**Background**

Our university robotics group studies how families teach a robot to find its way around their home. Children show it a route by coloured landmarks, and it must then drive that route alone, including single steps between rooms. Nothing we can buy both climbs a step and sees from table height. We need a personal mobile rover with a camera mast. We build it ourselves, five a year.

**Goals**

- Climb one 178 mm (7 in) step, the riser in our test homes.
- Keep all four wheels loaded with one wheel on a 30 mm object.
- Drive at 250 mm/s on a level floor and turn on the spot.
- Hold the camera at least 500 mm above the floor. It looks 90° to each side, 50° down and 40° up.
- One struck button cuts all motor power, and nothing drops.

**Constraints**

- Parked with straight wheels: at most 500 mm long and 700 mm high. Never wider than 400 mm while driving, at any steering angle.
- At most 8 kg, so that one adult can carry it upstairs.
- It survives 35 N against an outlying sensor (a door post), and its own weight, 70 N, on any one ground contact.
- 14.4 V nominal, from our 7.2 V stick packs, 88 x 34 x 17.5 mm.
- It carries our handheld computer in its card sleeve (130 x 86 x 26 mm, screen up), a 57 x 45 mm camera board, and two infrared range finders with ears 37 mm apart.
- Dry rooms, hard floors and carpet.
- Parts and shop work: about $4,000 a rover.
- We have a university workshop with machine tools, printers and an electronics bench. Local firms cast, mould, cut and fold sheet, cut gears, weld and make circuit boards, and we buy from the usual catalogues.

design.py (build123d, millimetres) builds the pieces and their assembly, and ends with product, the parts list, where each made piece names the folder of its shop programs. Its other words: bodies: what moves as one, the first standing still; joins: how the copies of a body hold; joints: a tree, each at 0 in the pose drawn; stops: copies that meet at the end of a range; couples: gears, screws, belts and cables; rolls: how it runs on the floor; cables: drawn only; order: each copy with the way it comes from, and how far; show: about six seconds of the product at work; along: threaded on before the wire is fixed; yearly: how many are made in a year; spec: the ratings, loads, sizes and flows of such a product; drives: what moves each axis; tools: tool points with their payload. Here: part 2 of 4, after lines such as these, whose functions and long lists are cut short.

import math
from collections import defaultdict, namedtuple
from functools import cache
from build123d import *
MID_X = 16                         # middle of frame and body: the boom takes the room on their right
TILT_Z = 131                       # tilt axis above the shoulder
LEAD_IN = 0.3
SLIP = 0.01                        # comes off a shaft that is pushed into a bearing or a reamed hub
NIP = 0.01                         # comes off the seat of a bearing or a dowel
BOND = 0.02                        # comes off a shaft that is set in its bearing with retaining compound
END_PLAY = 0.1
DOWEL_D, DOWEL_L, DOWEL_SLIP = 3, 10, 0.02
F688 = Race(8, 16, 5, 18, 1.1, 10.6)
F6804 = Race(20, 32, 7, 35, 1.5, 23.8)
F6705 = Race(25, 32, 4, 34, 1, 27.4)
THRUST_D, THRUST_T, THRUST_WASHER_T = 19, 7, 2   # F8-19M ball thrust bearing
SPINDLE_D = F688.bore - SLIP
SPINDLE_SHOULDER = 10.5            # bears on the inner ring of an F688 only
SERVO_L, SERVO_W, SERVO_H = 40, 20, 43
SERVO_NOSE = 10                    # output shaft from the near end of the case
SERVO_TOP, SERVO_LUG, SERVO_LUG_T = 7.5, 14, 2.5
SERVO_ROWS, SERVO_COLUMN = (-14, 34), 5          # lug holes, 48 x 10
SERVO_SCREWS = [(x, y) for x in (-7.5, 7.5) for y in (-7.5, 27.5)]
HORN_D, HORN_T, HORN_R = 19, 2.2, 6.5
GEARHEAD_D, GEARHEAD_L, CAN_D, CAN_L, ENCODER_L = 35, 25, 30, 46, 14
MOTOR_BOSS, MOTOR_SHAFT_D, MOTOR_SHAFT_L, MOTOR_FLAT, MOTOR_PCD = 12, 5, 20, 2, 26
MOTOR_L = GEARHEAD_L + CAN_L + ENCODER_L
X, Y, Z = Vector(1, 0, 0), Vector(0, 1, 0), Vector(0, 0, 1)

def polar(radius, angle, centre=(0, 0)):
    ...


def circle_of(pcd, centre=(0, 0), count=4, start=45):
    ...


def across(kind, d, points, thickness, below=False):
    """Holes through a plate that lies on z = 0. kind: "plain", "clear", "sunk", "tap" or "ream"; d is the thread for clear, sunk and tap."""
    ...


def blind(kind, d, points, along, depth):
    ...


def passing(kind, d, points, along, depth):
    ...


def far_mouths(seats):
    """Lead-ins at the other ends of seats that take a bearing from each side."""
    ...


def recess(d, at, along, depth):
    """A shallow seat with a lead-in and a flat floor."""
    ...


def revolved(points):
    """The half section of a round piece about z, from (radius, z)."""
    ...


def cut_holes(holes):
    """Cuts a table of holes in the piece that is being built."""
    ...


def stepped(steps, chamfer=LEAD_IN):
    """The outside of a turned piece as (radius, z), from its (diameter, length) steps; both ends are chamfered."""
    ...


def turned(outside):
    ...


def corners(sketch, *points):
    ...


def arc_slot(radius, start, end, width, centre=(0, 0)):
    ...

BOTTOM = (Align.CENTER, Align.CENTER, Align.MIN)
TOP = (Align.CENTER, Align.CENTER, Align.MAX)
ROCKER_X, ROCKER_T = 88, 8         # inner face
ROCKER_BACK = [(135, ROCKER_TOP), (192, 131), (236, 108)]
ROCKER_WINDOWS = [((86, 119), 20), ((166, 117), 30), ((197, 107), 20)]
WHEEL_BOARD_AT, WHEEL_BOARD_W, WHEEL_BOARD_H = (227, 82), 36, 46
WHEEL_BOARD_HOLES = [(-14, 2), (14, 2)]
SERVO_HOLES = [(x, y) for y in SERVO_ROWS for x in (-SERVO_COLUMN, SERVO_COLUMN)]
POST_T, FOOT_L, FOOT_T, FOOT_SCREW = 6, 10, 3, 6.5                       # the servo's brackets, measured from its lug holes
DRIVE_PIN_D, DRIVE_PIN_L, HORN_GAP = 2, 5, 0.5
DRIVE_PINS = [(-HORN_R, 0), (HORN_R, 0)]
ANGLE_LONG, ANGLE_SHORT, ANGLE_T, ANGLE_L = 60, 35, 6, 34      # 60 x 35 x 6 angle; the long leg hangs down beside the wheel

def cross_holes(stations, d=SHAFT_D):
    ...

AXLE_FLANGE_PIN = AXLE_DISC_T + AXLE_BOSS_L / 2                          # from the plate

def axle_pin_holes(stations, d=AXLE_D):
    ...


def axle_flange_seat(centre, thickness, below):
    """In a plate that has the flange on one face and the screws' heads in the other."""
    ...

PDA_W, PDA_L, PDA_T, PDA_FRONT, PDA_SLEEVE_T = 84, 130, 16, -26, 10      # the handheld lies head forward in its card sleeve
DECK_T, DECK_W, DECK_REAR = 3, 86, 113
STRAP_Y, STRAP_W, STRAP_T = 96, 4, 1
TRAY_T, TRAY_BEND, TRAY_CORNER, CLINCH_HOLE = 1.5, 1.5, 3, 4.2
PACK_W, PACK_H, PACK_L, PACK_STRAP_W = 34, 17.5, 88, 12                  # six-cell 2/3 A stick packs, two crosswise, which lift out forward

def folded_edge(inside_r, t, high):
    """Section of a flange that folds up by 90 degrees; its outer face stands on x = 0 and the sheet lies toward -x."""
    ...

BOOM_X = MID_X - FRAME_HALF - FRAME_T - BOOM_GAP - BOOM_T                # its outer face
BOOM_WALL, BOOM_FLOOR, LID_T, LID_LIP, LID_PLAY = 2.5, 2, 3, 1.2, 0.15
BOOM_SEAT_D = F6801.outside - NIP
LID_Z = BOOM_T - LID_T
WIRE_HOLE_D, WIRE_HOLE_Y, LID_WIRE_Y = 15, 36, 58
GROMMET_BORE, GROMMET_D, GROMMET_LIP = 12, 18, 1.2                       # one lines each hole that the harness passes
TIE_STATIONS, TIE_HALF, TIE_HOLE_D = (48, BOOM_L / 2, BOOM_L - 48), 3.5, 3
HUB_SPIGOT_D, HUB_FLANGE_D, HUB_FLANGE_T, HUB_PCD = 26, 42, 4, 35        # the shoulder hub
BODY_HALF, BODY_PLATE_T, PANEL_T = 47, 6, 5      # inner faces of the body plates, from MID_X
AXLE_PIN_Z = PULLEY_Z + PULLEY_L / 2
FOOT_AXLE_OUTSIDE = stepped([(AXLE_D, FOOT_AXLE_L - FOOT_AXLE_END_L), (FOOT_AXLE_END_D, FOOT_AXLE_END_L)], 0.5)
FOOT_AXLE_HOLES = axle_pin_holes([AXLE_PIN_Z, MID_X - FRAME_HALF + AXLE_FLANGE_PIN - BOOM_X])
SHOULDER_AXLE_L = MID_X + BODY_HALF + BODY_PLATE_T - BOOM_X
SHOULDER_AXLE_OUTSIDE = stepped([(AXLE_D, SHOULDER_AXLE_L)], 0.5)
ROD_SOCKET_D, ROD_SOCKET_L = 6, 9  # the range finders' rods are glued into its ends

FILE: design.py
SHOULDER_AXLE_ENDS = blind("ream", ROD_SOCKET_D, [(0, 0, 0)], Z, ROD_SOCKET_L) + blind("ream", ROD_SOCKET_D, [(0, 0, SHOULDER_AXLE_L)], -Z, ROD_SOCKET_L)
SHOULDER_AXLE_HOLES = axle_pin_holes([AXLE_PIN_Z, SHOULDER_AXLE_L - BODY_PLATE_T - AXLE_FLANGE_PIN])


@cache
def make_foot_axle():
    with BuildPart() as axle:
        revolve(turned(FOOT_AXLE_OUTSIDE))
        cut_holes(FOOT_AXLE_HOLES)
    return axle.part


@cache
def make_shoulder_axle():
    with BuildPart() as axle:
        revolve(turned(SHOULDER_AXLE_OUTSIDE))
        cut_holes(SHOULDER_AXLE_ENDS + SHOULDER_AXLE_HOLES)
    return axle.part


# ================================================================ boom drive
# A catalogue worm set, 50:1 on 40 mm centres. Its lead angle is 4.1 degrees, so it locks itself; at the drive's peak the flanks bear 190 MPa.
WORM_MODULE, WORM_PITCH_D, WHEEL_TEETH, WHEEL_FACE, BACKLASH = 1.25, 17.5, 50, 10, 0.1
WORM_LEAD, WHEEL_PITCH_R = math.pi * WORM_MODULE, WORM_MODULE * WHEEL_TEETH / 2
WORM_ROOT_R, WORM_TIP_R = WORM_PITCH_D / 2 - 1.25 * WORM_MODULE, WORM_PITCH_D / 2 + WORM_MODULE
WORM_CENTRES = WHEEL_PITCH_R + WORM_PITCH_D / 2
WORM_X, WORM_Y = -11, -WORM_CENTRES              # in the body
RIGHT_PLATE_X = MID_X - BODY_HALF - BODY_PLATE_T
HUB_X = BOOM_X + LID_Z             # the hub's end, flush with the inside of the lid
HUB_JOURNAL_Z = RIGHT_PLATE_X - F6804.flange_t - HUB_X
HUB_STEP_Z = WORM_X + WHEEL_FACE / 2 - HUB_X
HUB_TIP_D, HUB_TIP_L, HUB_TIP_FLAT, HUB_BORE_D, HUB_SEAT_L = 17, 9.5, 7.8, 12.5, 4.5
KEY_W, KEY_H, KEY_L, KEY_DEPTH, KEY_TOP = 6, 4, 20, 2.5, F6804.bore / 2 + 1.6    # DIN 6885-3 key, the low form
KEY_Z = HUB_STEP_Z - 2 - KEY_L / 2
SHOULDER_HUB_OUTSIDE = stepped([(HUB_SPIGOT_D - 0.02, LID_T), (HUB_FLANGE_D, HUB_FLANGE_T), (F6804.inner - 0.3, HUB_JOURNAL_Z - LID_T - HUB_FLANGE_T),
                                (F6804.bore - SLIP, HUB_STEP_Z - HUB_JOURNAL_Z), (HUB_TIP_D - 0.05, HUB_TIP_L)])
SHOULDER_HUB_INSIDE = [(BOOM_SEAT_D / 2 + LEAD_IN, 0), (BOOM_SEAT_D / 2, LEAD_IN), (BOOM_SEAT_D / 2, HUB_SEAT_L), (HUB_BORE_D / 2, HUB_SEAT_L)]
SHOULDER_HUB_BORE = passing("plain", HUB_BORE_D, [(0, 0, 0)], Z, HUB_STEP_Z + HUB_TIP_L)
SHOULDER_HUB_HOLES = passing("tap", 3, [(x, y, LID_T) for x, y in circle_of(HUB_PCD)], Z, HUB_FLANGE_T)


@cache
def make_shoulder_hub():
    with BuildPart() as hub:
        revolve(turned(SHOULDER_HUB_OUTSIDE))
        revolve(turned(SHOULDER_HUB_INSIDE), mode=Mode.SUBTRACT)
        with BuildSketch(Plane.YZ.offset(F6804.bore / 2 - KEY_DEPTH)):
            with Locations((0, KEY_Z)):
                SlotOverall(KEY_L, KEY_W - 2 * NIP, rotation=90)
        extrude(amount=KEY_W, mode=Mode.SUBTRACT)
        with Locations((HUB_TIP_FLAT, 0, HUB_STEP_Z + 1)):               # drives the potentiometer
            Box(2, HUB_TIP_D, HUB_TIP_L, align=(Align.MIN, Align.CENTER, Align.MIN), mode=Mode.SUBTRACT)
        cut_holes(SHOULDER_HUB_BORE + SHOULDER_HUB_HOLES)
    return hub.part


WHEEL_X = RIGHT_PLATE_X - F6804.flange_t + F6804.width + END_PLAY        # its face toward the bearing
WHEEL_L, WHEEL_HUB_D, WHEEL_OUTSIDE_R, WHEEL_RIM_R, WHEEL_WEB_T = WORM_X + WHEEL_FACE / 2 - WHEEL_X, 32, 33.5, 26, 4
WHEEL_SCREW_Z = 8
WORM_WHEEL_HOLES = across("ream", F6804.bore, [(0, 0)], WHEEL_L, below=True) + passing("tap", 4, [(WHEEL_HUB_D / 2, 0, WHEEL_SCREW_Z)], -X, WHEEL_HUB_D / 2 - KEY_TOP)


def worm_gap(r):
    """Half the width of the worm's groove at that radius."""
    return WORM_LEAD / 4 + (r - WORM_PITCH_D / 2) * math.tan(math.radians(20))


def wheel_flank(r, u, hand):
    """The angle from a tooth's middle to its flank, at radius r and u off the wheel's middle plane: what the worm leaves standing as the two roll."""
    def room(angle):
        y = WORM_CENTRES - r * math.cos(angle)
        groove = worm_gap(math.hypot(u, y)) - BACKLASH / 2 + hand * WORM_LEAD * math.atan2(u, y) / math.tau
        return angle + (groove - r * math.sin(angle)) / WHEEL_PITCH_R
    return hand * min(room(math.radians(k / 2)) for k in range(-40, 41))


def wheel_section(u):
    """The teeth u off the middle plane, where the throat wraps round the worm."""
    root, tip = (WORM_CENTRES - math.sqrt((r + WORM_MODULE / 4) ** 2 - u ** 2) for r in (WORM_TIP_R, WORM_ROOT_R))
    radii = [root + (min(tip, WHEEL_OUTSIDE_R) - root) * k / 3 for k in range(4)]
    tooth = [(r, wheel_flank(r, u, -1)) for r in radii] + [(r, wheel_flank(r, u, 1)) for r in radii[::-1]]
    return Wire.make_polygon([(*polar(r, math.degrees(a) + 360 * k / WHEEL_TEETH), WHEEL_L - WHEEL_FACE / 2 + u) for k in range(WHEEL_TEETH) for r, a in tooth])


@cache
def make_worm_wheel():
    with BuildPart() as wheel:
        add(Solid.make_loft([wheel_section(u) for u in (-WHEEL_FACE / 2, 0, WHEEL_FACE / 2)]))
        with BuildSketch(Plane.XY.offset(WHEEL_L - WHEEL_FACE), Plane.XY.offset(WHEEL_L - (WHEEL_FACE - WHEEL_WEB_T) / 2)):
            Circle(WHEEL_RIM_R)
        extrude(amount=(WHEEL_FACE - WHEEL_WEB_T) / 2, mode=Mode.SUBTRACT)
        revolve(turned(stepped([(F6804.inner - 0.3, 1), (WHEEL_HUB_D, WHEEL_L - 1)])))
        Box(KEY_TOP, KEY_W, WHEEL_L, align=(Align.MIN, Align.CENTER, Align.MIN), mode=Mode.SUBTRACT)
        cut_holes(WORM_WHEEL_HOLES)
    return wheel.part


WORM_HUB_D, WORM_HUB_L, WORM_THREAD_L, WORM_PIN_Z = 14, 7.5, 22, 3.5
WORM_Z = -WORM_HUB_L - WORM_THREAD_L / 2


@cache
def make_worm():
    """Right-handed; the middle of its groove crosses +x at the height of the wheel's axis."""
    over = WORM_TIP_R + 0.3
    with BuildPart(mode=Mode.PRIVATE) as turn:
        sweep(revolved([(WORM_ROOT_R, -worm_gap(WORM_ROOT_R)), (over, -worm_gap(over)), (over, worm_gap(over)), (WORM_ROOT_R, worm_gap(WORM_ROOT_R))]),
              Edge.make_helix(WORM_LEAD, WORM_LEAD, WORM_PITCH_D / 2), is_frenet=True)
    with BuildPart() as worm:
        revolve(turned(stepped([(WORM_HUB_D, WORM_HUB_L), (2 * WORM_TIP_R, WORM_THREAD_L)])))
        for k in range(-4, 4):
            add(Pos(Z=k * WORM_LEAD - WORM_Z) * turn.part, mode=Mode.SUBTRACT)
        cut_holes(across("ream", F688.bore, [(0, 0)], WORM_HUB_L + WORM_THREAD_L, below=True) + cross_holes([WORM_PIN_Z], WORM_HUB_D))
    return worm.part


# Above the worm a spacer, as long as the hub below it, keeps the upper radial bearing in its seat
WORM_SPACER_OUTSIDE = stepped([(SPINDLE_SHOULDER, WORM_HUB_L)], 0.2)
WORM_SPACER_BORE = passing("plain", F688.bore + 0.1, [(0, 0, 0)], Z, WORM_HUB_L)


@cache
def make_worm_spacer():
    with BuildPart() as spacer:
        revolve(turned(WORM_SPACER_OUTSIDE))
        cut_holes(WORM_SPACER_BORE)
    return spacer.part


# The worm housing is drawn about the worm's axis at the height of the shoulder: x as in the body, y up.
# Each lug has a radial bearing on its inside and a thrust bearing on its outside; these take the worm's 480 N, and bear 3.4 kN.
HOUSING_T, HOUSING_BACK, HOUSING_FRONT, HOUSING_WEB = 22, MID_X - BODY_HALF - WORM_X, 11, 6
HOUSING_GAP, HOUSING_LUG, HOUSING_R = 20, 7, 4.5
HOUSING_END, THRUST_SEAT_D = HOUSING_GAP + HOUSING_LUG, THRUST_D + 0.1
THRUST_Z = HOUSING_END - THRUST_WASHER_T
HOUSING_SCREWS, HOUSING_DOWELS = [(0, -13), (0, 13)], [(-6, 0), (6, 0)]
HOUSING_SEATS = passing("ream", F688.outside - NIP, [(0, HOUSING_END, 0)], -Y, 2 * HOUSING_END)
HOUSING_HOLES = [*passing("tap", 4, [(HOUSING_BACK, up, side) for side, up in HOUSING_SCREWS], X, HOUSING_WEB),
                 *passing("ream", DOWEL_D + DOWEL_SLIP, [(HOUSING_BACK, up, side) for side, up in HOUSING_DOWELS], X, HOUSING_WEB)]


def housing_outline():
    web = HOUSING_BACK + HOUSING_WEB
    half = [(web, HOUSING_GAP), (HOUSING_FRONT, HOUSING_GAP), (HOUSING_FRONT, HOUSING_END), (HOUSING_BACK, HOUSING_END)]
    with BuildSketch() as side:
        Polygon(*half, *[(x, -y) for x, y in half[::-1]], align=None)
        fillet(corners(side, (web, -HOUSING_GAP), (web, HOUSING_GAP)), HOUSING_R)
    return side.sketch


@cache
def make_worm_housing():
    with BuildPart() as housing:
        extrude(housing_outline(), HOUSING_T / 2, both=True)
        cut_holes(HOUSING_SEATS + HOUSING_HOLES)
        for s in (-1, 1):
            cut_holes(recess(THRUST_SEAT_D, (0, s * HOUSING_END, 0), -s * Y, THRUST_WASHER_T))
    return housing.part


# The gear case stands on the right body plate and laps over the housing; it keeps the grease in, and leads and fingers out.
CASE_R, CASE_WALL, CASE_PLAY, CASE_LAP, CASE_EAR_R, CASE_EAR_T = 36, 1.2, 0.3, 3, 4, 3
CASE_H = WORM_X + WHEEL_FACE / 2 + 2 - (MID_X - BODY_HALF)
CASE_SCREWS = [polar(CASE_R + CASE_EAR_R + 0.5, angle) for angle in (25, -110)]


@cache
def make_gear_case():
    wide, high = HOUSING_T + 2 * CASE_PLAY, HOUSING_FRONT - HOUSING_BACK + CASE_PLAY
    with BuildPart() as case:
        Cylinder(CASE_R, CASE_H, align=BOTTOM)
        with Locations((WORM_Y, 0)):
            Box(wide + 2 * CASE_WALL, 2 * (HOUSING_GAP + CASE_LAP), high + CASE_WALL, align=BOTTOM)
        with BuildSketch():
            for screw in CASE_SCREWS:
                SlotCenterPoint(Vector(screw) / 2, screw, 2 * CASE_EAR_R)
        extrude(amount=CASE_EAR_T)
        Cylinder(CASE_R - CASE_WALL, CASE_H - CASE_WALL, align=BOTTOM, mode=Mode.SUBTRACT)
        with Locations((WORM_Y, 0)):
            Box(wide, 2 * HOUSING_END, high, align=BOTTOM, mode=Mode.SUBTRACT)
        cut_holes(across("plain", HUB_TIP_D + 1, [(0, 0)], CASE_H) + across("clear", 3, CASE_SCREWS, CASE_EAR_T))
    return case.part


SHELF_TOP, SHELF_T = -43, 6
BOOM_MOTOR_D, BOOM_GEARHEAD_L, BOOM_CAN_L, BOOM_MOTOR_PCD, BOOM_MOTOR_BOSS = 42, 42, 66, 28, 16
BOOM_SHAFT_D, BOOM_SHAFT_L, BOOM_SHAFT_FLAT = 6, 14, 2.5
SOCKET_D, SOCKET_L, SOCKET_SCREW_Z = 15, 14, 8
SOCKET_Z = -THRUST_Z - THRUST_T - SOCKET_L
WORM_JOURNAL_L, WORM_RELIEF_D, WORM_RELIEF_L, WORM_STUD_L = 2 * (THRUST_Z + THRUST_T) - 0.5, 6.2, 2, 11        # an M8 lock nut takes the end play out
WORM_SHAFT_L = SOCKET_L + WORM_JOURNAL_L + WORM_STUD_L
WORM_SHAFT_OUTSIDE = stepped([(SOCKET_D, SOCKET_L), (SPINDLE_D, WORM_JOURNAL_L), (WORM_RELIEF_D, WORM_RELIEF_L), (SPINDLE_D, WORM_STUD_L - WORM_RELIEF_L)], 0.5)
WORM_SHAFT_SOCKET = blind("ream", BOOM_SHAFT_D, [(0, 0, 0)], Z, 11.5)
WORM_SHAFT_HOLES = [*passing("tap", 4, [(0, SOCKET_D / 2, SOCKET_SCREW_Z)], -Y, 5.3), *cross_holes([WORM_Z + WORM_PIN_Z - SOCKET_Z], F688.bore)]


@cache
def make_worm_shaft():
    with BuildPart() as shaft:
        revolve(turned(WORM_SHAFT_OUTSIDE))
        cut_holes(WORM_SHAFT_SOCKET + WORM_SHAFT_HOLES)
    return shaft.part


POT_D, POT_T, POT_EAR = 32, 7, 19.5              # hollow-shaft potentiometer
POT_X = HUB_X + HUB_STEP_Z + HUB_TIP_L           # its back, on the saddle
SADDLE_T, SADDLE_HALF, SADDLE_TOP, SADDLE_FEET = 6, 24, 5, (0, 14)
SADDLE_HOLES = [*across("tap", 3, [(-POT_EAR, 0), (POT_EAR, 0)], SADDLE_T), *blind("tap", 3, [(y, SHELF_TOP, SADDLE_T / 2) for y in SADDLE_FEET], Y, 7)]


@cache
def make_pot_saddle():
    with BuildPart() as saddle:
        with BuildSketch() as side:
            Polygon((-6, SHELF_TOP), (SADDLE_HALF, SHELF_TOP), (SADDLE_HALF, SADDLE_TOP), (-SADDLE_HALF, SADDLE_TOP), (-SADDLE_HALF, -10), align=None)
            fillet(side.vertices().group_by(Axis.Y)[-1], 3)
            with Locations((0, 5)):
                SlotCenterToCenter(10, 18, rotation=90, mode=Mode.SUBTRACT)
        extrude(amount=SADDLE_T)
        cut_holes(SADDLE_HOLES)
    return saddle.part


# ================================================================ body (about the shoulder)
BODY_DEPTH, BODY_TOP, TOP_T = 88, 51, 6
PLATE_TOP = BODY_TOP - TOP_T
TOP_SCREWS, SHELF_SCREWS = (-38, 38), (-6, 34)
PANEL_EARS, PANEL_SCREWS = [(-30, 39), (30, 39)], [(-20, -27), (20, -27)]
NOTCH_Z, HARNESS_NOTCH_W = 29, 46
PLATE_NOSE = (WORM_Y - HOUSING_T / 2 - 2, HOUSING_END)                   # the right plate reaches forward under the worm housing


def body_plate_holes(side):
    holes = [*blind("tap", 3, [(y, PLATE_TOP, BODY_PLATE_T / 2) for y in TOP_SCREWS], -Y, 7),
             *blind("tap", 3, [(y, SHELF_TOP, BODY_PLATE_T / 2) for y in SHELF_SCREWS], Y, 7),
             *across("tap", 3, PANEL_EARS + PANEL_SCREWS, BODY_PLATE_T)]
    if side > 0:
        return holes + axle_flange_seat((0, 0), BODY_PLATE_T, True)
    return [*holes, *across("ream", F6804.outside - NIP, [(0, 0)], BODY_PLATE_T, below=True), *across("tap", 3, CASE_SCREWS, BODY_PLATE_T),
            *across("sunk", 4, [(WORM_Y + y, z) for y, z in HOUSING_SCREWS], BODY_PLATE_T, below=True),
            *across("ream", DOWEL_D - NIP, [(WORM_Y + y, z) for y, z in HOUSING_DOWELS], BODY_PLATE_T, below=True)]


def body_plate(side):
    with BuildPart() as plate:
        with BuildSketch():
            with Locations((0, SHELF_TOP)):
                Rectangle(BODY_DEPTH, PLATE_TOP - SHELF_TOP, align=(Align.CENTER, Align.MIN))
            if side < 0:
                Polygon((-BODY_DEPTH / 2, PLATE_TOP), PLATE_NOSE, (PLATE_NOSE[0], SHELF_TOP), (-BODY_DEPTH / 2, SHELF_TOP), align=None)
                with Locations((0, PLATE_TOP)):    # the harness leaves here, over the gear case
                    RectangleRounded(HARNESS_NOTCH_W, 2 * (PLATE_TOP - NOTCH_Z), 3, mode=Mode.SUBTRACT)
                Circle(CASE_R)
            else:
                with Locations((0, 31)):
                    RectangleRounded(42, 16, 5, mode=Mode.SUBTRACT)
                with Locations((-29, 0), (29, 0)):
                    RectangleRounded(16, 34, 5, mode=Mode.SUBTRACT)
        extrude(amount=BODY_PLATE_T)
        cut_holes(body_plate_holes(side))
    return plate.part


@cache
def make_right_body_plate():
    return body_plate(-1)


@cache
def make_left_body_plate():
    return body_plate(1)


BODY_WIDTH = 2 * (BODY_HALF + BODY_PLATE_T)
PLATE_MIDDLES = (-BODY_HALF - BODY_PLATE_T / 2, BODY_HALF + BODY_PLATE_T / 2)
PAN_SLOT_R, PAN_SLOT_W, PAN_SLOT_ANGLE = 33, 14, 55
PAN_MOUNT_T, PAN_MOUNT_SCREWS = 8, [(-15, -20), (-15, 30), (4, -22)]
TOP_HOLES = [*across("clear", 3, [(x, y) for x in PLATE_MIDDLES for y in TOP_SCREWS], TOP_T),
             *across("tap", 3, PAN_MOUNT_SCREWS, TOP_T), *across("ream", F6705.outside - NIP, [(0, 0)], TOP_T)]


@cache
def make_top_plate():
    with BuildPart() as plate:
        with BuildSketch():
            RectangleRounded(BODY_WIDTH, BODY_DEPTH, 2)
            add(arc_slot(PAN_SLOT_R, -PAN_SLOT_ANGLE, PAN_SLOT_ANGLE, PAN_SLOT_W), mode=Mode.SUBTRACT)
        extrude(amount=TOP_T)
        cut_holes(TOP_HOLES)
    return plate.part


# The stop button hangs under the shelf and faces out of the body's open back, where a hand strikes it
STOP_X, STOP_DROP, STOP_THREAD = -5, 30, 22
STOP_ANGLE_LONG, STOP_ANGLE_SHORT, STOP_ANGLE_T, STOP_ANGLE_L = 50, 25, 3, 36
STOP_SCREWS = [(15, -11), (15, 11)]
STOP_BRACKET_HOLES = across("clear", 3, STOP_SCREWS, STOP_ANGLE_T, below=True) + passing("plain", STOP_THREAD + 0.5, [(0, 0, STOP_DROP)], X, STOP_ANGLE_T)


@cache
def make_stop_bracket():
    with BuildPart() as bracket:
        with BuildSketch(Plane.XZ):
            Rectangle(STOP_ANGLE_SHORT, STOP_ANGLE_T, align=(Align.MIN, Align.MIN))
            Rectangle(STOP_ANGLE_T, STOP_ANGLE_LONG, align=(Align.MIN, Align.MIN))
        extrude(amount=STOP_ANGLE_L / 2, both=True)
        cut_holes(STOP_BRACKET_HOLES)
    return bracket.part


SHELF_FRONT = -62
SHELF_MOTOR = (WORM_X - MID_X, WORM_Y)
SADDLE_SCREWS = [(POT_X + SADDLE_T / 2 - MID_X, y) for y in SADDLE_FEET]
SHELF_HOLES = [*across("clear", 3, [(x, y) for x in PLATE_MIDDLES for y in SHELF_SCREWS] + SADDLE_SCREWS + circle_of(BOOM_MOTOR_PCD, SHELF_MOTOR), SHELF_T),
               *across("plain", BOOM_MOTOR_BOSS + 0.5, [SHELF_MOTOR], SHELF_T),
               *across("tap", 3, [(STOP_X - MID_X + aside, BODY_DEPTH / 2 - ahead) for ahead, aside in STOP_SCREWS], SHELF_T, below=True)]


@cache
def make_shelf():
    with BuildPart() as shelf:
        with BuildSketch():
            with Locations((0, (SHELF_FRONT + BODY_DEPTH / 2) / 2)):
                RectangleRounded(BODY_WIDTH, BODY_DEPTH / 2 - SHELF_FRONT, 2)
            with Locations((19, 0)):               # leads pass down to the main board
                RectangleRounded(44, 68, 6, mode=Mode.SUBTRACT)
        extrude(amount=SHELF_T)
        cut_holes(SHELF_HOLES)
    return shelf.part


PANEL_CROWN, PANEL_WAIST, PANEL_HEM = Vector(-49, BODY_TOP), Vector(-77, -41), Vector(-73, -162)      # the front edge; the rear is its mirror
CROWN_R, WAIST_R, HEM_R = 6, 30, 8
CHEST, SKIRT = (PANEL_WAIST - PANEL_CROWN).normalized(), (PANEL_HEM - PANEL_WAIST).normalized()
COVER_T, COVER_SKIRT_L = 0.8, 114
COVER_SCREWS = [(CHEST, -80), (CHEST, -8), (SKIRT, 8), (SKIRT, 108)]     # along the edge, from the waist
MAIN_BOARD_Z, MAIN_BOARD_W, MAIN_BOARD_H = -105, 136, 96
MAIN_BOARD_HOLES = [(y, z) for y in (-64, 64) for z in (-44, 44)]


def cover_screw_places():
    """Each screw's place on the panel's edge, and the way into the panel."""
    return [(PANEL_WAIST + way * run, Vector(-way.Y, way.X)) for way, run in COVER_SCREWS]


def panel_holes(side):
    holes = [hole for at, way in cover_screw_places() for hole in blind("tap", 2, [at + Z * PANEL_T / 2], way, 6.5)]
    holes += across("clear", 3, PANEL_EARS, PANEL_T) + across("sunk", 3, PANEL_SCREWS, PANEL_T, below=side < 0)
    if side > 0:
        holes += across("clear", 3, [(y, z + MAIN_BOARD_Z) for y, z in MAIN_BOARD_HOLES], PANEL_T)
    return holes


def panel_outline():
    front = [(p.X, p.Y) for p in (PANEL_CROWN, PANEL_WAIST, PANEL_HEM)]
    with BuildSketch() as outline:
        Polygon(*front, *[(-y, z) for y, z in front[::-1]], align=None)
        for (y, z), radius in zip(front, (CROWN_R, WAIST_R, HEM_R)):
            fillet(corners(outline, (y, z), (-y, z)), radius)
    return outline.sketch


def side_panel(side):
    with BuildPart() as panel:
        with BuildSketch():
            add(panel_outline())
            Circle(HUB_FLANGE_D / 2 + 1 if side < 0 else 4, mode=Mode.SUBTRACT)
            if side < 0:
                with Locations((0, BODY_TOP)):
                    RectangleRounded(HARNESS_NOTCH_W, 2 * (BODY_TOP - NOTCH_Z), 9, mode=Mode.SUBTRACT)
        extrude(amount=PANEL_T)
        cut_holes(panel_holes(side))
    return panel.part


@cache
def make_right_panel():
    return side_panel(-1)


@cache
def make_left_panel():
    return side_panel(1)


COVER_W = BODY_WIDTH + 2 * PANEL_T
CROWN_TURN, WAIST_TURN = math.degrees(math.acos(-CHEST.X)), CHEST.get_angle(SKIRT)
COVER_LIP = 3                      # lies flat on the top plate
COVER_CHEST_L = (PANEL_WAIST - PANEL_CROWN).length - CROWN_R * math.tan(math.radians(CROWN_TURN / 2)) - WAIST_R * math.tan(math.radians(WAIST_TURN / 2))


@cache
def make_chest_cover():
    """Drawn like the panels, with its width along z."""
    lip = PANEL_CROWN + X * (CROWN_R * math.tan(math.radians(CROWN_TURN / 2)) + COVER_LIP)
    hem = PANEL_WAIST + SKIRT * COVER_SKIRT_L
    with BuildPart() as cover:
        with BuildSketch():
            add(offset(panel_outline(), COVER_T, mode=Mode.PRIVATE))
            add(panel_outline(), mode=Mode.SUBTRACT)
            Polygon((lip.X, lip.Y + 5), (-90, lip.Y + 5), *[(p.X, p.Y) for p in (hem + Vector(SKIRT.Y, -SKIRT.X) * 10, hem - Vector(SKIRT.Y, -SKIRT.X) * 10)],
                    (lip.X, 0), align=None, mode=Mode.INTERSECT)
        extrude(amount=COVER_W / 2, both=True)
        for at, way in cover_screw_places():
            cut_holes(passing("clear", 2, [at - way * COVER_T + Z * s * (COVER_W - PANEL_T) / 2 for s in (-1, 1)], way, COVER_T))
    return cover.part


# ---------------------------------------------------------------- range finders
ROD_D, ROD_REACH, ROD_STUD_L, ROD_RELIEF_D, ROD_RELIEF_L = 7, 91, 16, 4, 1.5     # ROD_REACH: the shoulder of its M5 stud, from MID_X
FINDER_BAR, FINDER_BAR_L, ROD_ENGAGED = 10, 57, 10
FINDER_X, FINDER_PITCH = 35, 37    # Sharp GP2D12: middle along the bar, and its two ears


def rod_length(side):
    return ROD_REACH - (BODY_WIDTH / 2 if side > 0 else MID_X - BOOM_X)


def rod_outside(side):
    return stepped([(ROD_SOCKET_D - 2 * BOND, ROD_SOCKET_L), (ROD_D, rod_length(side)), (ROD_RELIEF_D, ROD_RELIEF_L), (5, ROD_STUD_L - ROD_RELIEF_L)], 0.5)


def sensor_rod(side):
    with BuildPart() as rod:
        revolve(turned(rod_outside(side)))
    return rod.part


@cache
def make_right_sensor_rod():
    return sensor_rod(-1)


@cache
def make_left_sensor_rod():
    return sensor_rod(1)


FINDER_EARS = [(FINDER_X + s * FINDER_PITCH / 2, 0) for s in (-1, 1)]
FINDER_BAR_HOLES = across("tap", 3, FINDER_EARS, FINDER_BAR) + blind("tap", 5, [(0, 0, FINDER_BAR / 2)], X, ROD_ENGAGED + 0.5)


@cache
def make_sensor_bracket():
    with BuildPart() as bar:
        with BuildSketch() as plan:
            Rectangle(FINDER_BAR_L, FINDER_BAR, align=(Align.MIN, Align.CENTER))
            fillet(plan.vertices().group_by(Axis.X)[-1], 2)
        extrude(amount=FINDER_BAR)
        cut_holes(FINDER_BAR_HOLES)
    return bar.part


# ================================================================ neck (about the pan axis)
PAN_MOUNT_HOLES = across("clear", 3, PAN_MOUNT_SCREWS, PAN_MOUNT_T) + across("tap", 3, SERVO_HOLES, PAN_MOUNT_T)


@cache
def make_pan_servo_mount():
    with BuildPart() as mount:
        with BuildSketch():
            with Locations((-1, 6.5)):
                RectangleRounded(38, 67, 3)
            with Locations((0, SERVO_L / 2 - SERVO_NOSE)):
                RectangleRounded(SERVO_W + 1, SERVO_L + 1, 1, mode=Mode.SUBTRACT)
        extrude(amount=PAN_MOUNT_T)
        cut_holes(PAN_MOUNT_HOLES)
    return mount.part


PAN_HORN_Z = PLATE_TOP - PAN_MOUNT_T + SERVO_LUG
PAN_DISC_Z = BODY_TOP + F6705.flange_t - F6705.width
PAN_DISC_T, PAN_PILOT_D, PAN_PILOT_L, PAN_CUP_D = 2.5, 6, 3, 20
PAN_CUP_L = PAN_HORN_Z - PAN_DISC_Z
PAN_SCREWS = [(-HORN_R, 0), (HORN_R, 0)]
PAN_DISC_OUTSIDE = stepped([(F6705.bore - BOND, F6705.width), (F6705.inner - 0.4, PAN_DISC_T), (PAN_PILOT_D - 0.02, PAN_PILOT_L)])
PAN_DISC_INSIDE = [(PAN_CUP_D / 2 + LEAD_IN, 0), (PAN_CUP_D / 2, LEAD_IN), (PAN_CUP_D / 2, PAN_CUP_L)]
PAN_DISC_HOLES = passing("clear", 2, [(x, y, F6705.width + PAN_DISC_T) for x, y in PAN_SCREWS], -Z, F6705.width + PAN_DISC_T - PAN_CUP_L)


@cache
def make_pan_disc():
    with BuildPart() as disc:
        revolve(turned(PAN_DISC_OUTSIDE))
        revolve(turned(PAN_DISC_INSIDE), mode=Mode.SUBTRACT)
        cut_holes(PAN_DISC_HOLES)
    return disc.part


ARM_Z, ARM_T, ARM_L, ARM_END_R = PAN_DISC_Z + F6705.width + PAN_DISC_T, 6, 43, 7
UPRIGHT_W, UPRIGHT_T, UPRIGHT_SCREWS = 22, ANGLE_T, (-6.5, 6.5)
UPRIGHT_H = TILT_Z - ARM_Z
COLLAR_SCREWS = [polar(6.5, angle) for angle in (-140, -40)]
ARM_HOLES = [*across("ream", PAN_PILOT_D, [(0, 0)], ARM_T, below=True), *across("clear", 2, PAN_SCREWS, ARM_T),
             *blind("tap", 3, [(-ARM_L, y, ARM_T / 2) for y in UPRIGHT_SCREWS], X, 7)]
UPRIGHT_HOLES = [*across("ream", F688.bore, [(0, 0)], UPRIGHT_T), *across("clear", 3, [(y, ARM_T / 2 - UPRIGHT_H) for y in UPRIGHT_SCREWS], UPRIGHT_T),
                 *across("clear", 2, COLLAR_SCREWS, UPRIGHT_T), *passing("tap", 3, [(0, UPRIGHT_W / 2, UPRIGHT_T / 2)], -Y, UPRIGHT_W / 2 - 3)]


@cache
def make_pan_arm():
    with BuildPart() as arm:
        with BuildSketch():
            with BuildLine():
                Polyline((4, ARM_END_R), (-22, ARM_END_R), (-32, UPRIGHT_W / 2), (-ARM_L, UPRIGHT_W / 2), (-ARM_L, -UPRIGHT_W / 2), (-32, -UPRIGHT_W / 2), (-22, -ARM_END_R), (4, -ARM_END_R))
                CenterArc((4, 0), ARM_END_R, -90, 180)
            make_face()
        extrude(amount=ARM_T)
        cut_holes(ARM_HOLES)
    return arm.part


@cache
def make_neck_upright():
    with BuildPart() as upright:
        with BuildSketch():
            Circle(UPRIGHT_W / 2)
            Rectangle(UPRIGHT_W, UPRIGHT_H, align=(Align.CENTER, Align.MAX))
        extrude(amount=UPRIGHT_T)
        cut_holes(UPRIGHT_HOLES)
    return upright.part


# ================================================================ head (about the tilt axis, looking along -y)
HEAD_HALF, HEAD_R, CHEEK_T = 40, 33, 3
BROW_Y, NOSE_Z, CHIN_Y = -76, -8, -55
HEAD_IN = HEAD_HALF - CHEEK_T
HEAD_PLATE_T, HEAD_PLATE_R, HEAD_PLATE_FRONT = 10, 19, -40               # two F688 sit in it, 2.2 mm apart
CHEEK_SCREWS, CAMERA_PLATE_SCREWS = [(-23, -14), (-23, 14)], (-13, 13)
TAB_W, TAB_L, TAB_SCREW, TAB_BEND, TAB_RELIEF = 8, 10, 6, 0.8, 1
TABS = [(-64, 1), (-48, -1)]       # the wrap's tabs: along the head, and top or bottom
TAB_SCREWS = [(y, s * (HEAD_R - TAB_SCREW)) for y, s in TABS]
SPINDLE_FLANGE_T, SPINDLE_NECK = 3, 0.4
SPINDLE_FLAT, SPINDLE_FLAT_W = 3.5, 4            # a notch for the set screw, which so holds it lengthwise too
SPINDLE_SEAT = SPINDLE_FLANGE_T + SPINDLE_NECK + F688.flange_t          # from its face to the plate
SPINDLE_L = SPINDLE_SEAT + HEAD_PLATE_T + ARM_L - HEAD_IN + UPRIGHT_T
SPINDLE_OUTSIDE = stepped([(HORN_D, SPINDLE_FLANGE_T), (SPINDLE_SHOULDER, SPINDLE_NECK), (SPINDLE_D, SPINDLE_L - SPINDLE_FLANGE_T - SPINDLE_NECK)])
SPINDLE_HOLES = across("ream", DRIVE_PIN_D - NIP, DRIVE_PINS, SPINDLE_FLANGE_T, below=True)
SPINDLE_SEATS = across("ream", F688.outside - NIP, [(0, 0)], HEAD_PLATE_T)
COLLAR_L = ARM_L - HEAD_IN - F688.flange_t
COLLAR_OUTSIDE = stepped([(18, COLLAR_L - 0.5), (SPINDLE_SHOULDER, 0.5)], 0.2)
COLLAR_BORE = across("ream", F688.bore, [(0, 0)], COLLAR_L)
COLLAR_HOLES = across("tap", 2, COLLAR_SCREWS, COLLAR_L - 0.5, below=True)
POST_H = HORN_GAP + SPINDLE_SEAT + SERVO_LUG
POST_HOLES = across("clear", 3, [(-SERVO_COLUMN, 0), (SERVO_COLUMN, 0)], POST_H)


@cache
def make_tilt_spindle():
    with BuildPart() as spindle:
        revolve(turned(SPINDLE_OUTSIDE))
        with Locations((SPINDLE_FLAT, 0, SPINDLE_L - UPRIGHT_T / 2)):
            Box(2, SPINDLE_D, SPINDLE_FLAT_W, align=(Align.MIN, Align.CENTER, Align.CENTER), mode=Mode.SUBTRACT)
        cut_holes(SPINDLE_HOLES)
    return spindle.part


@cache
def make_tilt_collar():
    with BuildPart() as collar:
        revolve(turned(COLLAR_OUTSIDE))
        cut_holes(COLLAR_BORE + COLLAR_HOLES)
    return collar.part


@cache
def make_servo_post():
    with BuildPart() as post:
        Box(SERVO_W, POST_T, POST_H, align=BOTTOM)
        cut_holes(POST_HOLES)
    return post.part


CHEEK_HOLES = across("clear", 3, CHEEK_SCREWS, CHEEK_T) + across("clear", 2, TAB_SCREWS, CHEEK_T)


def cheek(side):
    with BuildPart() as plate:
        with BuildSketch():
            Circle(HEAD_R)
            Polygon((0, HEAD_R), (BROW_Y, HEAD_R), (BROW_Y, NOSE_Z), (CHIN_Y, -HEAD_R), (0, -HEAD_R), align=None)
            if side < 0:
                Circle(F688.flange / 2 + 1, mode=Mode.SUBTRACT)
        extrude(amount=CHEEK_T)
        cut_holes(CHEEK_HOLES)
    return plate.part


@cache
def make_right_cheek():
    return cheek(-1)


@cache
def make_left_cheek():
    return cheek(1)


HEAD_BLOCK_HOLES = [*across("tap", 3, CHEEK_SCREWS, HEAD_PLATE_T), *blind("tap", 3, [(HEAD_PLATE_FRONT, z, HEAD_PLATE_T / 2) for z in CAMERA_PLATE_SCREWS], X, 7)]
HEAD_PLATE_HOLES = [*HEAD_BLOCK_HOLES, *SPINDLE_SEATS, *far_mouths(SPINDLE_SEATS), *across("tap", 3, [(-y, x) for x, y in SERVO_HOLES], HEAD_PLATE_T)]


@cache
def make_tilt_plate():
    with BuildPart() as plate:
        with BuildSketch():
            Circle(HEAD_PLATE_R)
            Rectangle(-HEAD_PLATE_FRONT, 2 * HEAD_PLATE_R, align=(Align.MAX, Align.CENTER))
        extrude(amount=HEAD_PLATE_T)
        cut_holes(HEAD_PLATE_HOLES)
    return plate.part

@cache
def make_head_block():
    with BuildPart() as block:
        with BuildSketch() as side:
            with Locations((HEAD_PLATE_FRONT, 0)):
                Rectangle(22, 2 * HEAD_PLATE_R, align=(Align.MIN, Align.CENTER))
            fillet(side.vertices().group_by(Axis.X)[-1], 4)
        extrude(amount=HEAD_PLATE_T)
        cut_holes(HEAD_BLOCK_HOLES)
    return block.part


CAMERA_W, CAMERA_H, CAMERA_SPACER_L = 57, 45, 3  # CMUcam board
CAMERA_SCREWS = [(x, y) for x in (-25, 25) for y in (-19, 19)]
CAMERA_PLATE_T, CAMERA_PLATE_H = 4, 46
CAMERA_PLATE_POSTS = [(s * (HEAD_IN - HEAD_PLATE_T / 2), z) for s in (-1, 1) for z in CAMERA_PLATE_SCREWS]
CAMERA_PLATE_HOLES = across("tap", 3, CAMERA_SCREWS, CAMERA_PLATE_T) + across("clear", 3, CAMERA_PLATE_POSTS, CAMERA_PLATE_T)


@cache
def make_camera_plate():
    with BuildPart() as plate:
        with BuildSketch():
            RectangleRounded(2 * HEAD_IN, CAMERA_PLATE_H, 6)
            RectangleRounded(40, 36, 4, mode=Mode.SUBTRACT)
        extrude(amount=CAMERA_PLATE_T)
        cut_holes(CAMERA_PLATE_HOLES)
    return plate.part


WRAP_T = COVER_T
WRAP_SLOT_X, WRAP_SLOT_W, WRAP_SLOT_ANGLES = -24, 12, (-72, -18)         # the leads leave the back of the head here
TAB_ROOT = HEAD_IN - TAB_BEND - WRAP_T


@cache
def make_head_wrap():
    with BuildPart() as wrap:
        with BuildSketch(Plane.YZ):
            Circle(HEAD_R + WRAP_T)
            Circle(HEAD_R, mode=Mode.SUBTRACT)
            Rectangle(100, 100, align=(Align.MAX, Align.CENTER), mode=Mode.SUBTRACT)
            for reach, s in ((BROW_Y, 1), (CHIN_Y, -1)):
                with Locations((reach / 2, s * (HEAD_R + WRAP_T / 2))):
                    Rectangle(-reach, WRAP_T)
        extrude(amount=HEAD_HALF, both=True)
        with BuildSketch(Plane.XY.rotated((WRAP_SLOT_ANGLES[0], 0, 0))):
            with Locations((WRAP_SLOT_X, HEAD_R)):
                Rectangle(WRAP_SLOT_W, 6)
        revolve(axis=Axis.X, revolution_arc=WRAP_SLOT_ANGLES[1] - WRAP_SLOT_ANGLES[0], mode=Mode.SUBTRACT)
        with Locations(*[Plane((WRAP_SLOT_X, *polar(HEAD_R, a)), z_dir=(0, *polar(1, a))) for a in WRAP_SLOT_ANGLES]):
            Cylinder(WRAP_SLOT_W / 2 - 0.01, 6, mode=Mode.SUBTRACT)
        for y, up in TABS:
            for s in (-1, 1):
                with Locations((s * HEAD_HALF, y, up * HEAD_R)):
                    Box(2 * (HEAD_HALF - TAB_ROOT + TAB_RELIEF), TAB_W + 2 * TAB_RELIEF, 4, mode=Mode.SUBTRACT)
                with Locations((s * (TAB_ROOT - TAB_RELIEF / 2), y, up * (HEAD_R + WRAP_T / 2))):
                    Box(TAB_RELIEF, TAB_W, WRAP_T)
                fold = Plane((s * HEAD_IN, y, up * (HEAD_R + WRAP_T)), x_dir=s * X, z_dir=s * up * Y)
                extrude(fold * folded_edge(TAB_BEND, WRAP_T, TAB_L + WRAP_T), TAB_W / 2, both=True)
                cut_holes(passing("clear", 2, [(s * HEAD_IN, y, up * (HEAD_R - TAB_SCREW))], -s * X, WRAP_T))
    return wrap.part


CLIP_T, CLIP_BEND, CLIP_TOP, CLIP_L = 0.8, 0.8, 11, 13


@cache
def make_wrap_clip():
    """Holds the wrap's edge down on the right cheek. It lies on that cheek with z = 0 outside, and its lip reaches over the wrap."""
    with BuildPart() as clip:
        with Locations((-CLIP_BEND - CLIP_T, 0, 0)):
            Box(CLIP_L - CLIP_BEND - CLIP_T, TAB_W, CLIP_T, align=(Align.MAX, Align.CENTER, Align.MIN))
        extrude(Plane.XZ * folded_edge(CLIP_BEND, CLIP_T, CLIP_TOP), TAB_W / 2, both=True)
        cut_holes(across("clear", 2, [(-CLIP_T - WRAP_T - TAB_SCREW, 0)], CLIP_T))
    return clip.part


# ================================================================ circuit boards
BOARD_T, BOARD_HOLE = 1.6, 3.2
WHEEL_SOCKETS = {"bus": (-8.5, WHEEL_BOARD_H / 2), "motor": (8.5, WHEEL_BOARD_H / 2)}         # their mouths, on the upper edge
MAIN_SOCKETS = {                   # upright ones, by their middles; x points forward
    "right front bus": (-59.5, 31.5), "right rear bus": (-46, 31.5), "left front bus": (-32.5, 31.5), "left rear bus": (-19, 31.5),
    "right steering": (-44, 6), "left steering": (-34, 6), "handheld": (-18, 41), "camera": (-1, 39), "tilt": (16, 39), "pan": (26, 39), "potentiometer": (38, 39),
    "right finder": (26, 29), "left finder": (-6.5, 29), "supply": (-40, -35), "stop": (-54, -35), "boom motor": (54, -33)}


def bare_board(width, height, holes):
    with BuildPart() as board:
        with BuildSketch():
            RectangleRounded(width, height, 2)
            with Locations(*holes):
                Circle(BOARD_HOLE / 2, mode=Mode.SUBTRACT)
        extrude(amount=BOARD_T)
    return board.part


@cache
def make_main_board():
    return bare_board(MAIN_BOARD_W, MAIN_BOARD_H, MAIN_BOARD_HOLES)


@cache
def make_wheel_board():
    return bare_board(WHEEL_BOARD_W, WHEEL_BOARD_H, WHEEL_BOARD_HOLES)


# ================================================================ bought units, drawn to their outside sizes
def ring(bore, outside, long):
    with BuildPart() as tube:
        Cylinder(outside / 2, long, align=BOTTOM)
        Cylinder(bore / 2, long, align=BOTTOM, mode=Mode.SUBTRACT)
    return tube.part


@cache
def make_ring(bore, outside, long):
    return ring(bore, outside, long)


def ball_row(race, play=0):
    # The balls are drawn as one rib on the outer ring, which runs in the inner ring's groove
    middle, root = race.flange_t - race.width / 2, race.inner / 2 - 0.5 - play
    return revolved([(root, middle - 0.3), (root + 1, middle - 1.3), (root + 1, middle + 1.3), (root, middle + 0.3)])


@cache
def make_inner_ring(race):
    """Both rings of a flanged ball bearing have the seat of the flange on z = 0, and the flange above it."""
    with BuildPart() as inner:
        add(Pos(Z=race.flange_t - race.width) * ring(race.bore, race.inner, race.width))
        revolve(ball_row(race, 0.07), mode=Mode.SUBTRACT)
    return inner.part


@cache
def make_outer_ring(race):
    low, high, shield, lip = race.flange_t - race.width, race.flange_t, race.inner / 2 + 0.05, race.outside / 2 - 1
    with BuildPart() as outer:
        revolve(revolved([(shield, low + 0.3), (lip, low + 0.3), (lip, low), (race.outside / 2, low), (race.outside / 2, 0), (race.flange / 2, 0),
                          (race.flange / 2, high), (lip, high), (lip, high - 0.3), (shield, high - 0.3)]))
        revolve(ball_row(race))
    return outer.part


@cache
def make_thrust_seat():
    """The washer of a thrust bearing that lies in the housing, on z = 0."""
    return ring(F688.bore + 0.2, THRUST_D, THRUST_WASHER_T)


@cache
def make_thrust_runner():
    """Its caged balls and its shaft washer."""
    cage, washer, bore, rim = THRUST_WASHER_T + 0.05, THRUST_T - THRUST_WASHER_T, F688.bore / 2, THRUST_D / 2 - 0.1
    with BuildPart() as runner:
        revolve(revolved([(bore + 1, cage), (rim - 1, cage), (rim - 1, washer), (rim, washer), (rim, THRUST_T), (bore, THRUST_T), (bore, washer), (bore + 1, washer)]))
    return runner.part


def gearhead(d, long, boss, shaft, pcd):
    with BuildPart() as head:
        Cylinder(d / 2, long, align=TOP)
        chamfer(head.edges().filter_by(GeomType.CIRCLE), 0.5)
        Cylinder(boss / 2 - 0.02, 2, align=BOTTOM)
        cut_holes(blind("plain", shaft + 0.06, [(0, 0, 2)], -Z, 14) + blind("tap", 3, [(x, y, 0) for x, y in circle_of(pcd)], -Z, 7))
    return head.part


def output_shaft(d, long, flat):
    with BuildPart() as shaft:
        with Locations((0, 0, -11.9)):
            Cylinder(d / 2 - SLIP / 2, long + 11.9, align=BOTTOM)
        chamfer(shaft.edges().sort_by(Axis.Z)[-1], LEAD_IN)
        with Locations((flat, 0, 4)):
            Box(2, d, long, align=(Align.MIN, Align.CENTER, Align.MIN), mode=Mode.SUBTRACT)
    return shaft.part


def motor_can(d, start, long):
    with BuildPart() as can:
        with Locations((0, 0, -start)):
            Cylinder(d / 2, long, align=TOP)
        chamfer(can.edges().sort_by(Axis.Z)[0], 1)
    return can.part


@cache
def make_wheel_gearhead():
    return gearhead(GEARHEAD_D, GEARHEAD_L, MOTOR_BOSS, MOTOR_SHAFT_D, MOTOR_PCD)


@cache
def make_wheel_motor():
    return motor_can(CAN_D, GEARHEAD_L, CAN_L)


@cache
def make_wheel_encoder():
    with BuildPart() as encoder:
        add(motor_can(CAN_D, GEARHEAD_L + CAN_L, ENCODER_L))
        with Locations((CAN_D / 2, 0, ENCODER_L / 2 - MOTOR_L)):         # six-pin socket for motor and encoder
            Box(6, 14, 6)
    return encoder.part


@cache
def make_wheel_motor_shaft():
    return output_shaft(MOTOR_SHAFT_D, MOTOR_SHAFT_L, MOTOR_FLAT)


@cache
def make_boom_gearhead():
    return gearhead(BOOM_MOTOR_D, BOOM_GEARHEAD_L, BOOM_MOTOR_BOSS, BOOM_SHAFT_D, BOOM_MOTOR_PCD)


@cache
def make_boom_motor():
    return motor_can(BOOM_MOTOR_D - 1, BOOM_GEARHEAD_L, BOOM_CAN_L)


@cache
def make_boom_motor_shaft():
    return output_shaft(BOOM_SHAFT_D, BOOM_SHAFT_L, BOOM_SHAFT_FLAT)


SERVO_LEAD = (0, -SERVO_NOSE - 3, 4 - SERVO_H)


@cache
def make_servo():
    middle = SERVO_L / 2 - SERVO_NOSE
    with BuildPart() as case:
        with BuildSketch(Plane.XY.offset(-SERVO_H)):
            with Locations((0, middle)):
                RectangleRounded(SERVO_W, SERVO_L, 1.5)
        extrude(amount=SERVO_H - SERVO_TOP)
        with BuildSketch(Plane.XY.offset(7 - SERVO_H), Plane.XY.offset(-SERVO_LUG - 6)):       # seams of the three-part case
            with Locations((0, middle)):
                Rectangle(SERVO_W + 2, SERVO_L + 2)
                RectangleRounded(SERVO_W - 0.5, SERVO_L - 0.5, 1.25, mode=Mode.SUBTRACT)
        extrude(amount=0.4, mode=Mode.SUBTRACT)
        with BuildSketch(Plane.XY.offset(-SERVO_LUG)):
            with Locations((0, middle)):
                RectangleRounded(SERVO_W - 1, 54.5, 1.5)
            with Locations(*SERVO_HOLES):
                Circle(2.15, mode=Mode.SUBTRACT)
        extrude(amount=-SERVO_LUG_T)
        with Locations((0, 0, -SERVO_TOP)):
            Cylinder(6.5, 2.5, align=BOTTOM)
        with Locations(SERVO_LEAD):
            Box(4, 3.5, 4, align=(Align.CENTER, Align.MIN, Align.CENTER))
        cut_holes(blind("plain", 6.06, [(0, 0, -5)], -Z, 11))
        for x, y in SERVO_SCREWS:
            cut_holes(passing("plain", 3.2, [(x, y, -SERVO_H)], Z, 1) + blind("plain", 1.6, [(x, y, -SERVO_H)], Z, 30))
    return case.part


@cache
def make_servo_case_screw():
    with BuildPart() as screw:
        Cylinder(1.5, 1.2, align=BOTTOM)
        fillet(screw.edges().sort_by(Axis.Z)[-1], 0.5)
        Cylinder(0.8, 28, align=TOP)
    return screw.part


@cache
def make_servo_horn():
    """The splined output with its disc horn: two plain holes for drive pins, two tapped ones."""
    with BuildPart() as horn:
        revolve(turned([(3, -15.9), (3, -4.9), (4.5, -4.9), (4.5, -HORN_T), (HORN_D / 2, -HORN_T), (HORN_D / 2, 0)]))
        cut_holes(passing("plain", DRIVE_PIN_D + 0.05, [(-HORN_R, 0, 0), (HORN_R, 0, 0)], -Z, HORN_T) + passing("tap", 2, [(0, -HORN_R, 0), (0, HORN_R, 0)], -Z, HORN_T))
    return horn.part


POT_ROTOR_R = HUB_TIP_D / 2 + 2


@cache
def make_potentiometer():
    """Its back lies on z = 0."""
    with BuildPart() as case:
        Cylinder(POT_D / 2, POT_T, align=BOTTOM)
        with BuildSketch():
            SlotCenterToCenter(2 * POT_EAR, 8)
            with Locations((-POT_EAR, 0), (POT_EAR, 0)):
                Circle(1.7, mode=Mode.SUBTRACT)
        extrude(amount=2)
        with Locations((0, POT_D / 2 + 1, POT_T / 2)):
            Box(9, 6, 4)
        Cylinder(POT_ROTOR_R + 0.05, POT_T, align=BOTTOM, mode=Mode.SUBTRACT)
    return case.part


@cache
def make_potentiometer_rotor():
    with BuildPart() as rotor:
        with BuildSketch():
            Circle(POT_ROTOR_R)
            Circle(HUB_TIP_D / 2, mode=Mode.SUBTRACT)
            with Locations((HUB_TIP_FLAT + 0.02, 0)):
                Rectangle(1, 7, align=(Align.MIN, Align.CENTER))
        extrude(amount=POT_T)
    return rotor.part


@cache
def make_range_finder():
    """Sharp GP2D12: its back lies on z = 0, its socket points along y."""
    with BuildPart() as finder:
        Box(29.5, 13, 7.2, align=BOTTOM)
        Box(29.5, 8.4, 13.5, align=BOTTOM)
        with BuildSketch():
            SlotCenterToCenter(FINDER_PITCH, 7.5)
            with Locations((-FINDER_PITCH / 2, 0), (FINDER_PITCH / 2, 0)):
                Circle(1.6, mode=Mode.SUBTRACT)
        extrude(amount=1.5)
        with Locations((-10, 0, 13.5)):            # emitter and receiver
            Cylinder(3, 2, mode=Mode.SUBTRACT)
        with Locations((6.5, 0, 13.5)):
            Box(13, 6, 2, mode=Mode.SUBTRACT)
    return finder.part


@cache
def make_range_finder_plug():
    with BuildPart() as plug:
        with Locations((0, 6.5, 0)):
            Box(10, 6, 5.5, align=(Align.CENTER, Align.MIN, Align.MIN))
    return plug.part


SENSOR_T, LENS_Y, LENS_EAR_T, LENS_SCREWS, RIBBON_SOCKET = 4, -3, 5, [(-11, 0), (11, 0)], (-12, -13)


@cache
def make_camera_board():
    with BuildPart() as camera:
        add(bare_board(CAMERA_W, CAMERA_H, CAMERA_SCREWS))
        with Locations((0, LENS_Y, BOARD_T)):      # the sensor module on its header
            Box(38, 28, SENSOR_T, align=BOTTOM)
        with Locations((0, 15, BOARD_T)):
            Box(40, 5, 5, align=BOTTOM)
        with Locations(RIBBON_SOCKET):
            Box(13, 5, 6, align=TOP)
        cut_holes(across("clear", 2, [(x, y + LENS_Y) for x, y in LENS_SCREWS], BOARD_T + SENSOR_T))
    return camera.part


@cache
def make_camera_lens():
    with BuildPart() as lens:
        Box(17, 17, 4, align=BOTTOM)
        with BuildSketch():
            SlotCenterToCenter(2 * LENS_SCREWS[1][0], 5)
        extrude(amount=LENS_EAR_T)
        cut_holes(across("tap", 2, LENS_SCREWS, LENS_EAR_T))
        revolve(turned([(7, 4), (7, 9), (6, 9), (6, 11), (7.5, 11), (7.5, 14.5), (7, 15)]))
        with Locations((0, 0, 15)):
            Cone(2.5, 6, 2, align=TOP, mode=Mode.SUBTRACT)
    return lens.part


# The handheld and its card sleeve are drawn on the deck.
SCREEN_W, SCREEN_L, SCREEN_Y, BEZEL_LIP = 58, 77, 29, 1.5


@cache
def make_handheld():
    top = PDA_SLEEVE_T + PDA_T
    with BuildPart() as handheld:
        with BuildSketch(Plane.XY.offset(PDA_SLEEVE_T)):
            with Locations((0, PDA_FRONT + PDA_L / 2)):
                RectangleRounded(PDA_W - 8, PDA_L, 8)
        extrude(amount=PDA_T)
        fillet(handheld.edges().group_by(Axis.Z)[-1], 2)
        with BuildSketch(Plane.XY.offset(top)):
            with Locations((0, SCREEN_Y)):
                Rectangle(SCREEN_W, SCREEN_L)
            with Locations((-26, -18)):            # power key, lamp, joypad and four keys
                Ellipse(4, 3)
            with Locations((-14, -18)):
                Ellipse(3, 1.5)
            with Locations((0, 82)):
                Ellipse(12, 8)
                Ellipse(10.5, 6.5, mode=Mode.SUBTRACT)
            with Locations(*[(s * x, y) for s in (-1, 1) for x, y in ((18, 75), (28, 80))]):
                Ellipse(4, 3)
        extrude(amount=-1.5, mode=Mode.SUBTRACT)
        add(make_handheld_screen(), mode=Mode.SUBTRACT)
    return handheld.part


@cache
def make_handheld_screen():
    with BuildPart() as screen:
        with Locations((0, SCREEN_Y, PDA_SLEEVE_T + PDA_T - 2)):
            Box(SCREEN_W + 2 * BEZEL_LIP, SCREEN_L + 2 * BEZEL_LIP, 1, align=BOTTOM)
    return screen.part


@cache
def make_card_sleeve():
    """With the wireless card's aerial at its front and the serial plug at its rear."""
    with BuildPart() as sleeve:
        with BuildSketch():
            with Locations((0, PDA_FRONT + PDA_L / 2)):
                RectangleRounded(PDA_W + 2, PDA_L, 8)
        extrude(amount=PDA_SLEEVE_T + PDA_T - 2)
        with Locations((0, 0, PDA_SLEEVE_T)):
            Box(PDA_W - 8, 400, PDA_T, align=BOTTOM, mode=Mode.SUBTRACT)
        with BuildSketch(Plane.XY.offset(0.5)):
            with Locations((0, PDA_FRONT - 17)):
                RectangleRounded(54, 42, 3)
        extrude(amount=4)
        with BuildSketch(Plane.XY.offset(PDA_SLEEVE_T - 3)):
            Polygon((-20, PDA_FRONT + PDA_L), (20, PDA_FRONT + PDA_L), (18, PDA_FRONT + PDA_L + 14), (5, PDA_FRONT + PDA_L + 32), (-5, PDA_FRONT + PDA_L + 32), (-18, PDA_FRONT + PDA_L + 14), align=None)
        extrude(amount=11)
    return sleeve.part


@cache
def make_handheld_tie():
    top, half = DECK_T + PDA_SLEEVE_T + PDA_T, DECK_W / 2
    with BuildPart() as tie:
        with BuildSketch(Plane.XZ) as loop:
            inside = Polygon((-half, 0), (half, 0), (half, top - 2), (half - 6, top), (6 - half, top), (-half, top - 2), align=None)
            offset(amount=STRAP_T)
            add(inside, mode=Mode.SUBTRACT)
        extrude(amount=STRAP_W / 2, both=True)
    return tie.part


@cache
def make_pack():
    with BuildPart() as pack:
        with BuildSketch(Plane.XZ):
            SlotOverall(PACK_W, PACK_H)
        extrude(amount=PACK_L / 2, both=True)
        fillet(pack.faces().filter_by(Plane.XZ).edges(), 2)
    return pack.part


@cache
def make_pack_strap():
    with BuildPart() as strap:
        with BuildSketch(Plane.XZ) as loop:
            Polygon((-PACK_W, 0), (PACK_W, 0), (PACK_W, TRAY_T + PACK_H), (-PACK_W, TRAY_T + PACK_H), align=None)
            fillet(loop.vertices().group_by(Axis.Y)[-1], PACK_H / 2)
            inside = loop.sketch_local
            offset(amount=STRAP_T)
            add(inside, mode=Mode.SUBTRACT)
        extrude(amount=PACK_STRAP_W / 2, both=True)
    return strap.part


@cache
def make_harness_tie():
    """Runs through two holes of the boom's floor, and round the harness inside."""
    with BuildPart() as tie:
        with BuildSketch(Plane.XZ) as loop:
            inner = TIE_HALF - 0.4
            Polygon((-inner, 0), (inner, 0), (inner, BOOM_FLOOR + 0.8), (5.6, BOOM_FLOOR + 1.6), (5.6, 17), (-5.6, 17), (-5.6, BOOM_FLOOR + 1.6), (-inner, BOOM_FLOOR + 0.8), align=None)
            fillet(loop.vertices().group_by(Axis.Y)[-1], 3)
            inside = loop.sketch_local
            offset(amount=0.8)
            add(inside, mode=Mode.SUBTRACT)
        extrude(amount=1.1, both=True)
    return tie.part


@cache
def make_grommet(wall):
    """In a wall that lies on z = 0."""
    bore, neck, lip = GROMMET_BORE / 2, WIRE_HOLE_D / 2, GROMMET_D / 2
    with BuildPart() as grommet:
        revolve(revolved([(bore, -GROMMET_LIP), (lip, -GROMMET_LIP), (lip, 0), (neck, 0), (neck, wall), (lip, wall), (lip, wall + GROMMET_LIP), (bore, wall + GROMMET_LIP)]))
        fillet(grommet.edges().group_by(Axis.Z)[0] + grommet.edges().group_by(Axis.Z)[-1], 1)
    return grommet.part


ROCKER_TIE_T, ROCKER_BUNDLE = 0.8, 7.2


def rocker_web(window):
    """The strip between a window and the rocker's back: where it begins, its way, and its height."""
    (centre, d), back = window, Edge.make_three_point_arc(*ROCKER_BACK)
    outward = Vector(centre) - back.arc_center
    return Vector(centre) + outward.normalized() * d / 2, outward.normalized(), back.radius - outward.length - d / 2


@cache
def make_rocker_tie(window):
    """Round that strip, which lies on x = 0 to ROCKER_T, and round the leads inside it."""
    high = rocker_web(ROCKER_WINDOWS[window])[2]
    with BuildPart() as tie:
        with BuildSketch() as loop:
            Polygon((ROCKER_T, -0.1), (ROCKER_T, high), (-ROCKER_BUNDLE, high), (-ROCKER_BUNDLE, high - ROCKER_BUNDLE - 0.4), (0, -0.1), align=None)
            fillet(loop.vertices().group_by(Axis.X)[0], 1)
            inside = loop.sketch_local
            offset(amount=ROCKER_TIE_T)
            add(inside, mode=Mode.SUBTRACT)
        extrude(amount=1.25, both=True)
    return tie.part


SUPPLY_D, P_CLIP_T, P_CLIP_REACH = 5, 1, 7.5     # the clip takes the white cable's pull off the main board's plug


@cache
def make_p_clip():
    """Its screw stands on the origin, and its cable runs along y."""
    with BuildPart() as clip:
        with BuildSketch():
            Circle(4)
            Rectangle(P_CLIP_REACH, 8, align=(Align.MIN, Align.CENTER))
            Circle(1.6, mode=Mode.SUBTRACT)
        extrude(amount=2 * P_CLIP_T)
        with Locations(Plane((P_CLIP_REACH, 0, SUPPLY_D / 2 + P_CLIP_T), z_dir=Y)):
            Cylinder(SUPPLY_D / 2 + P_CLIP_T, 8)
            Cylinder(SUPPLY_D / 2, 8, mode=Mode.SUBTRACT)
    return clip.part
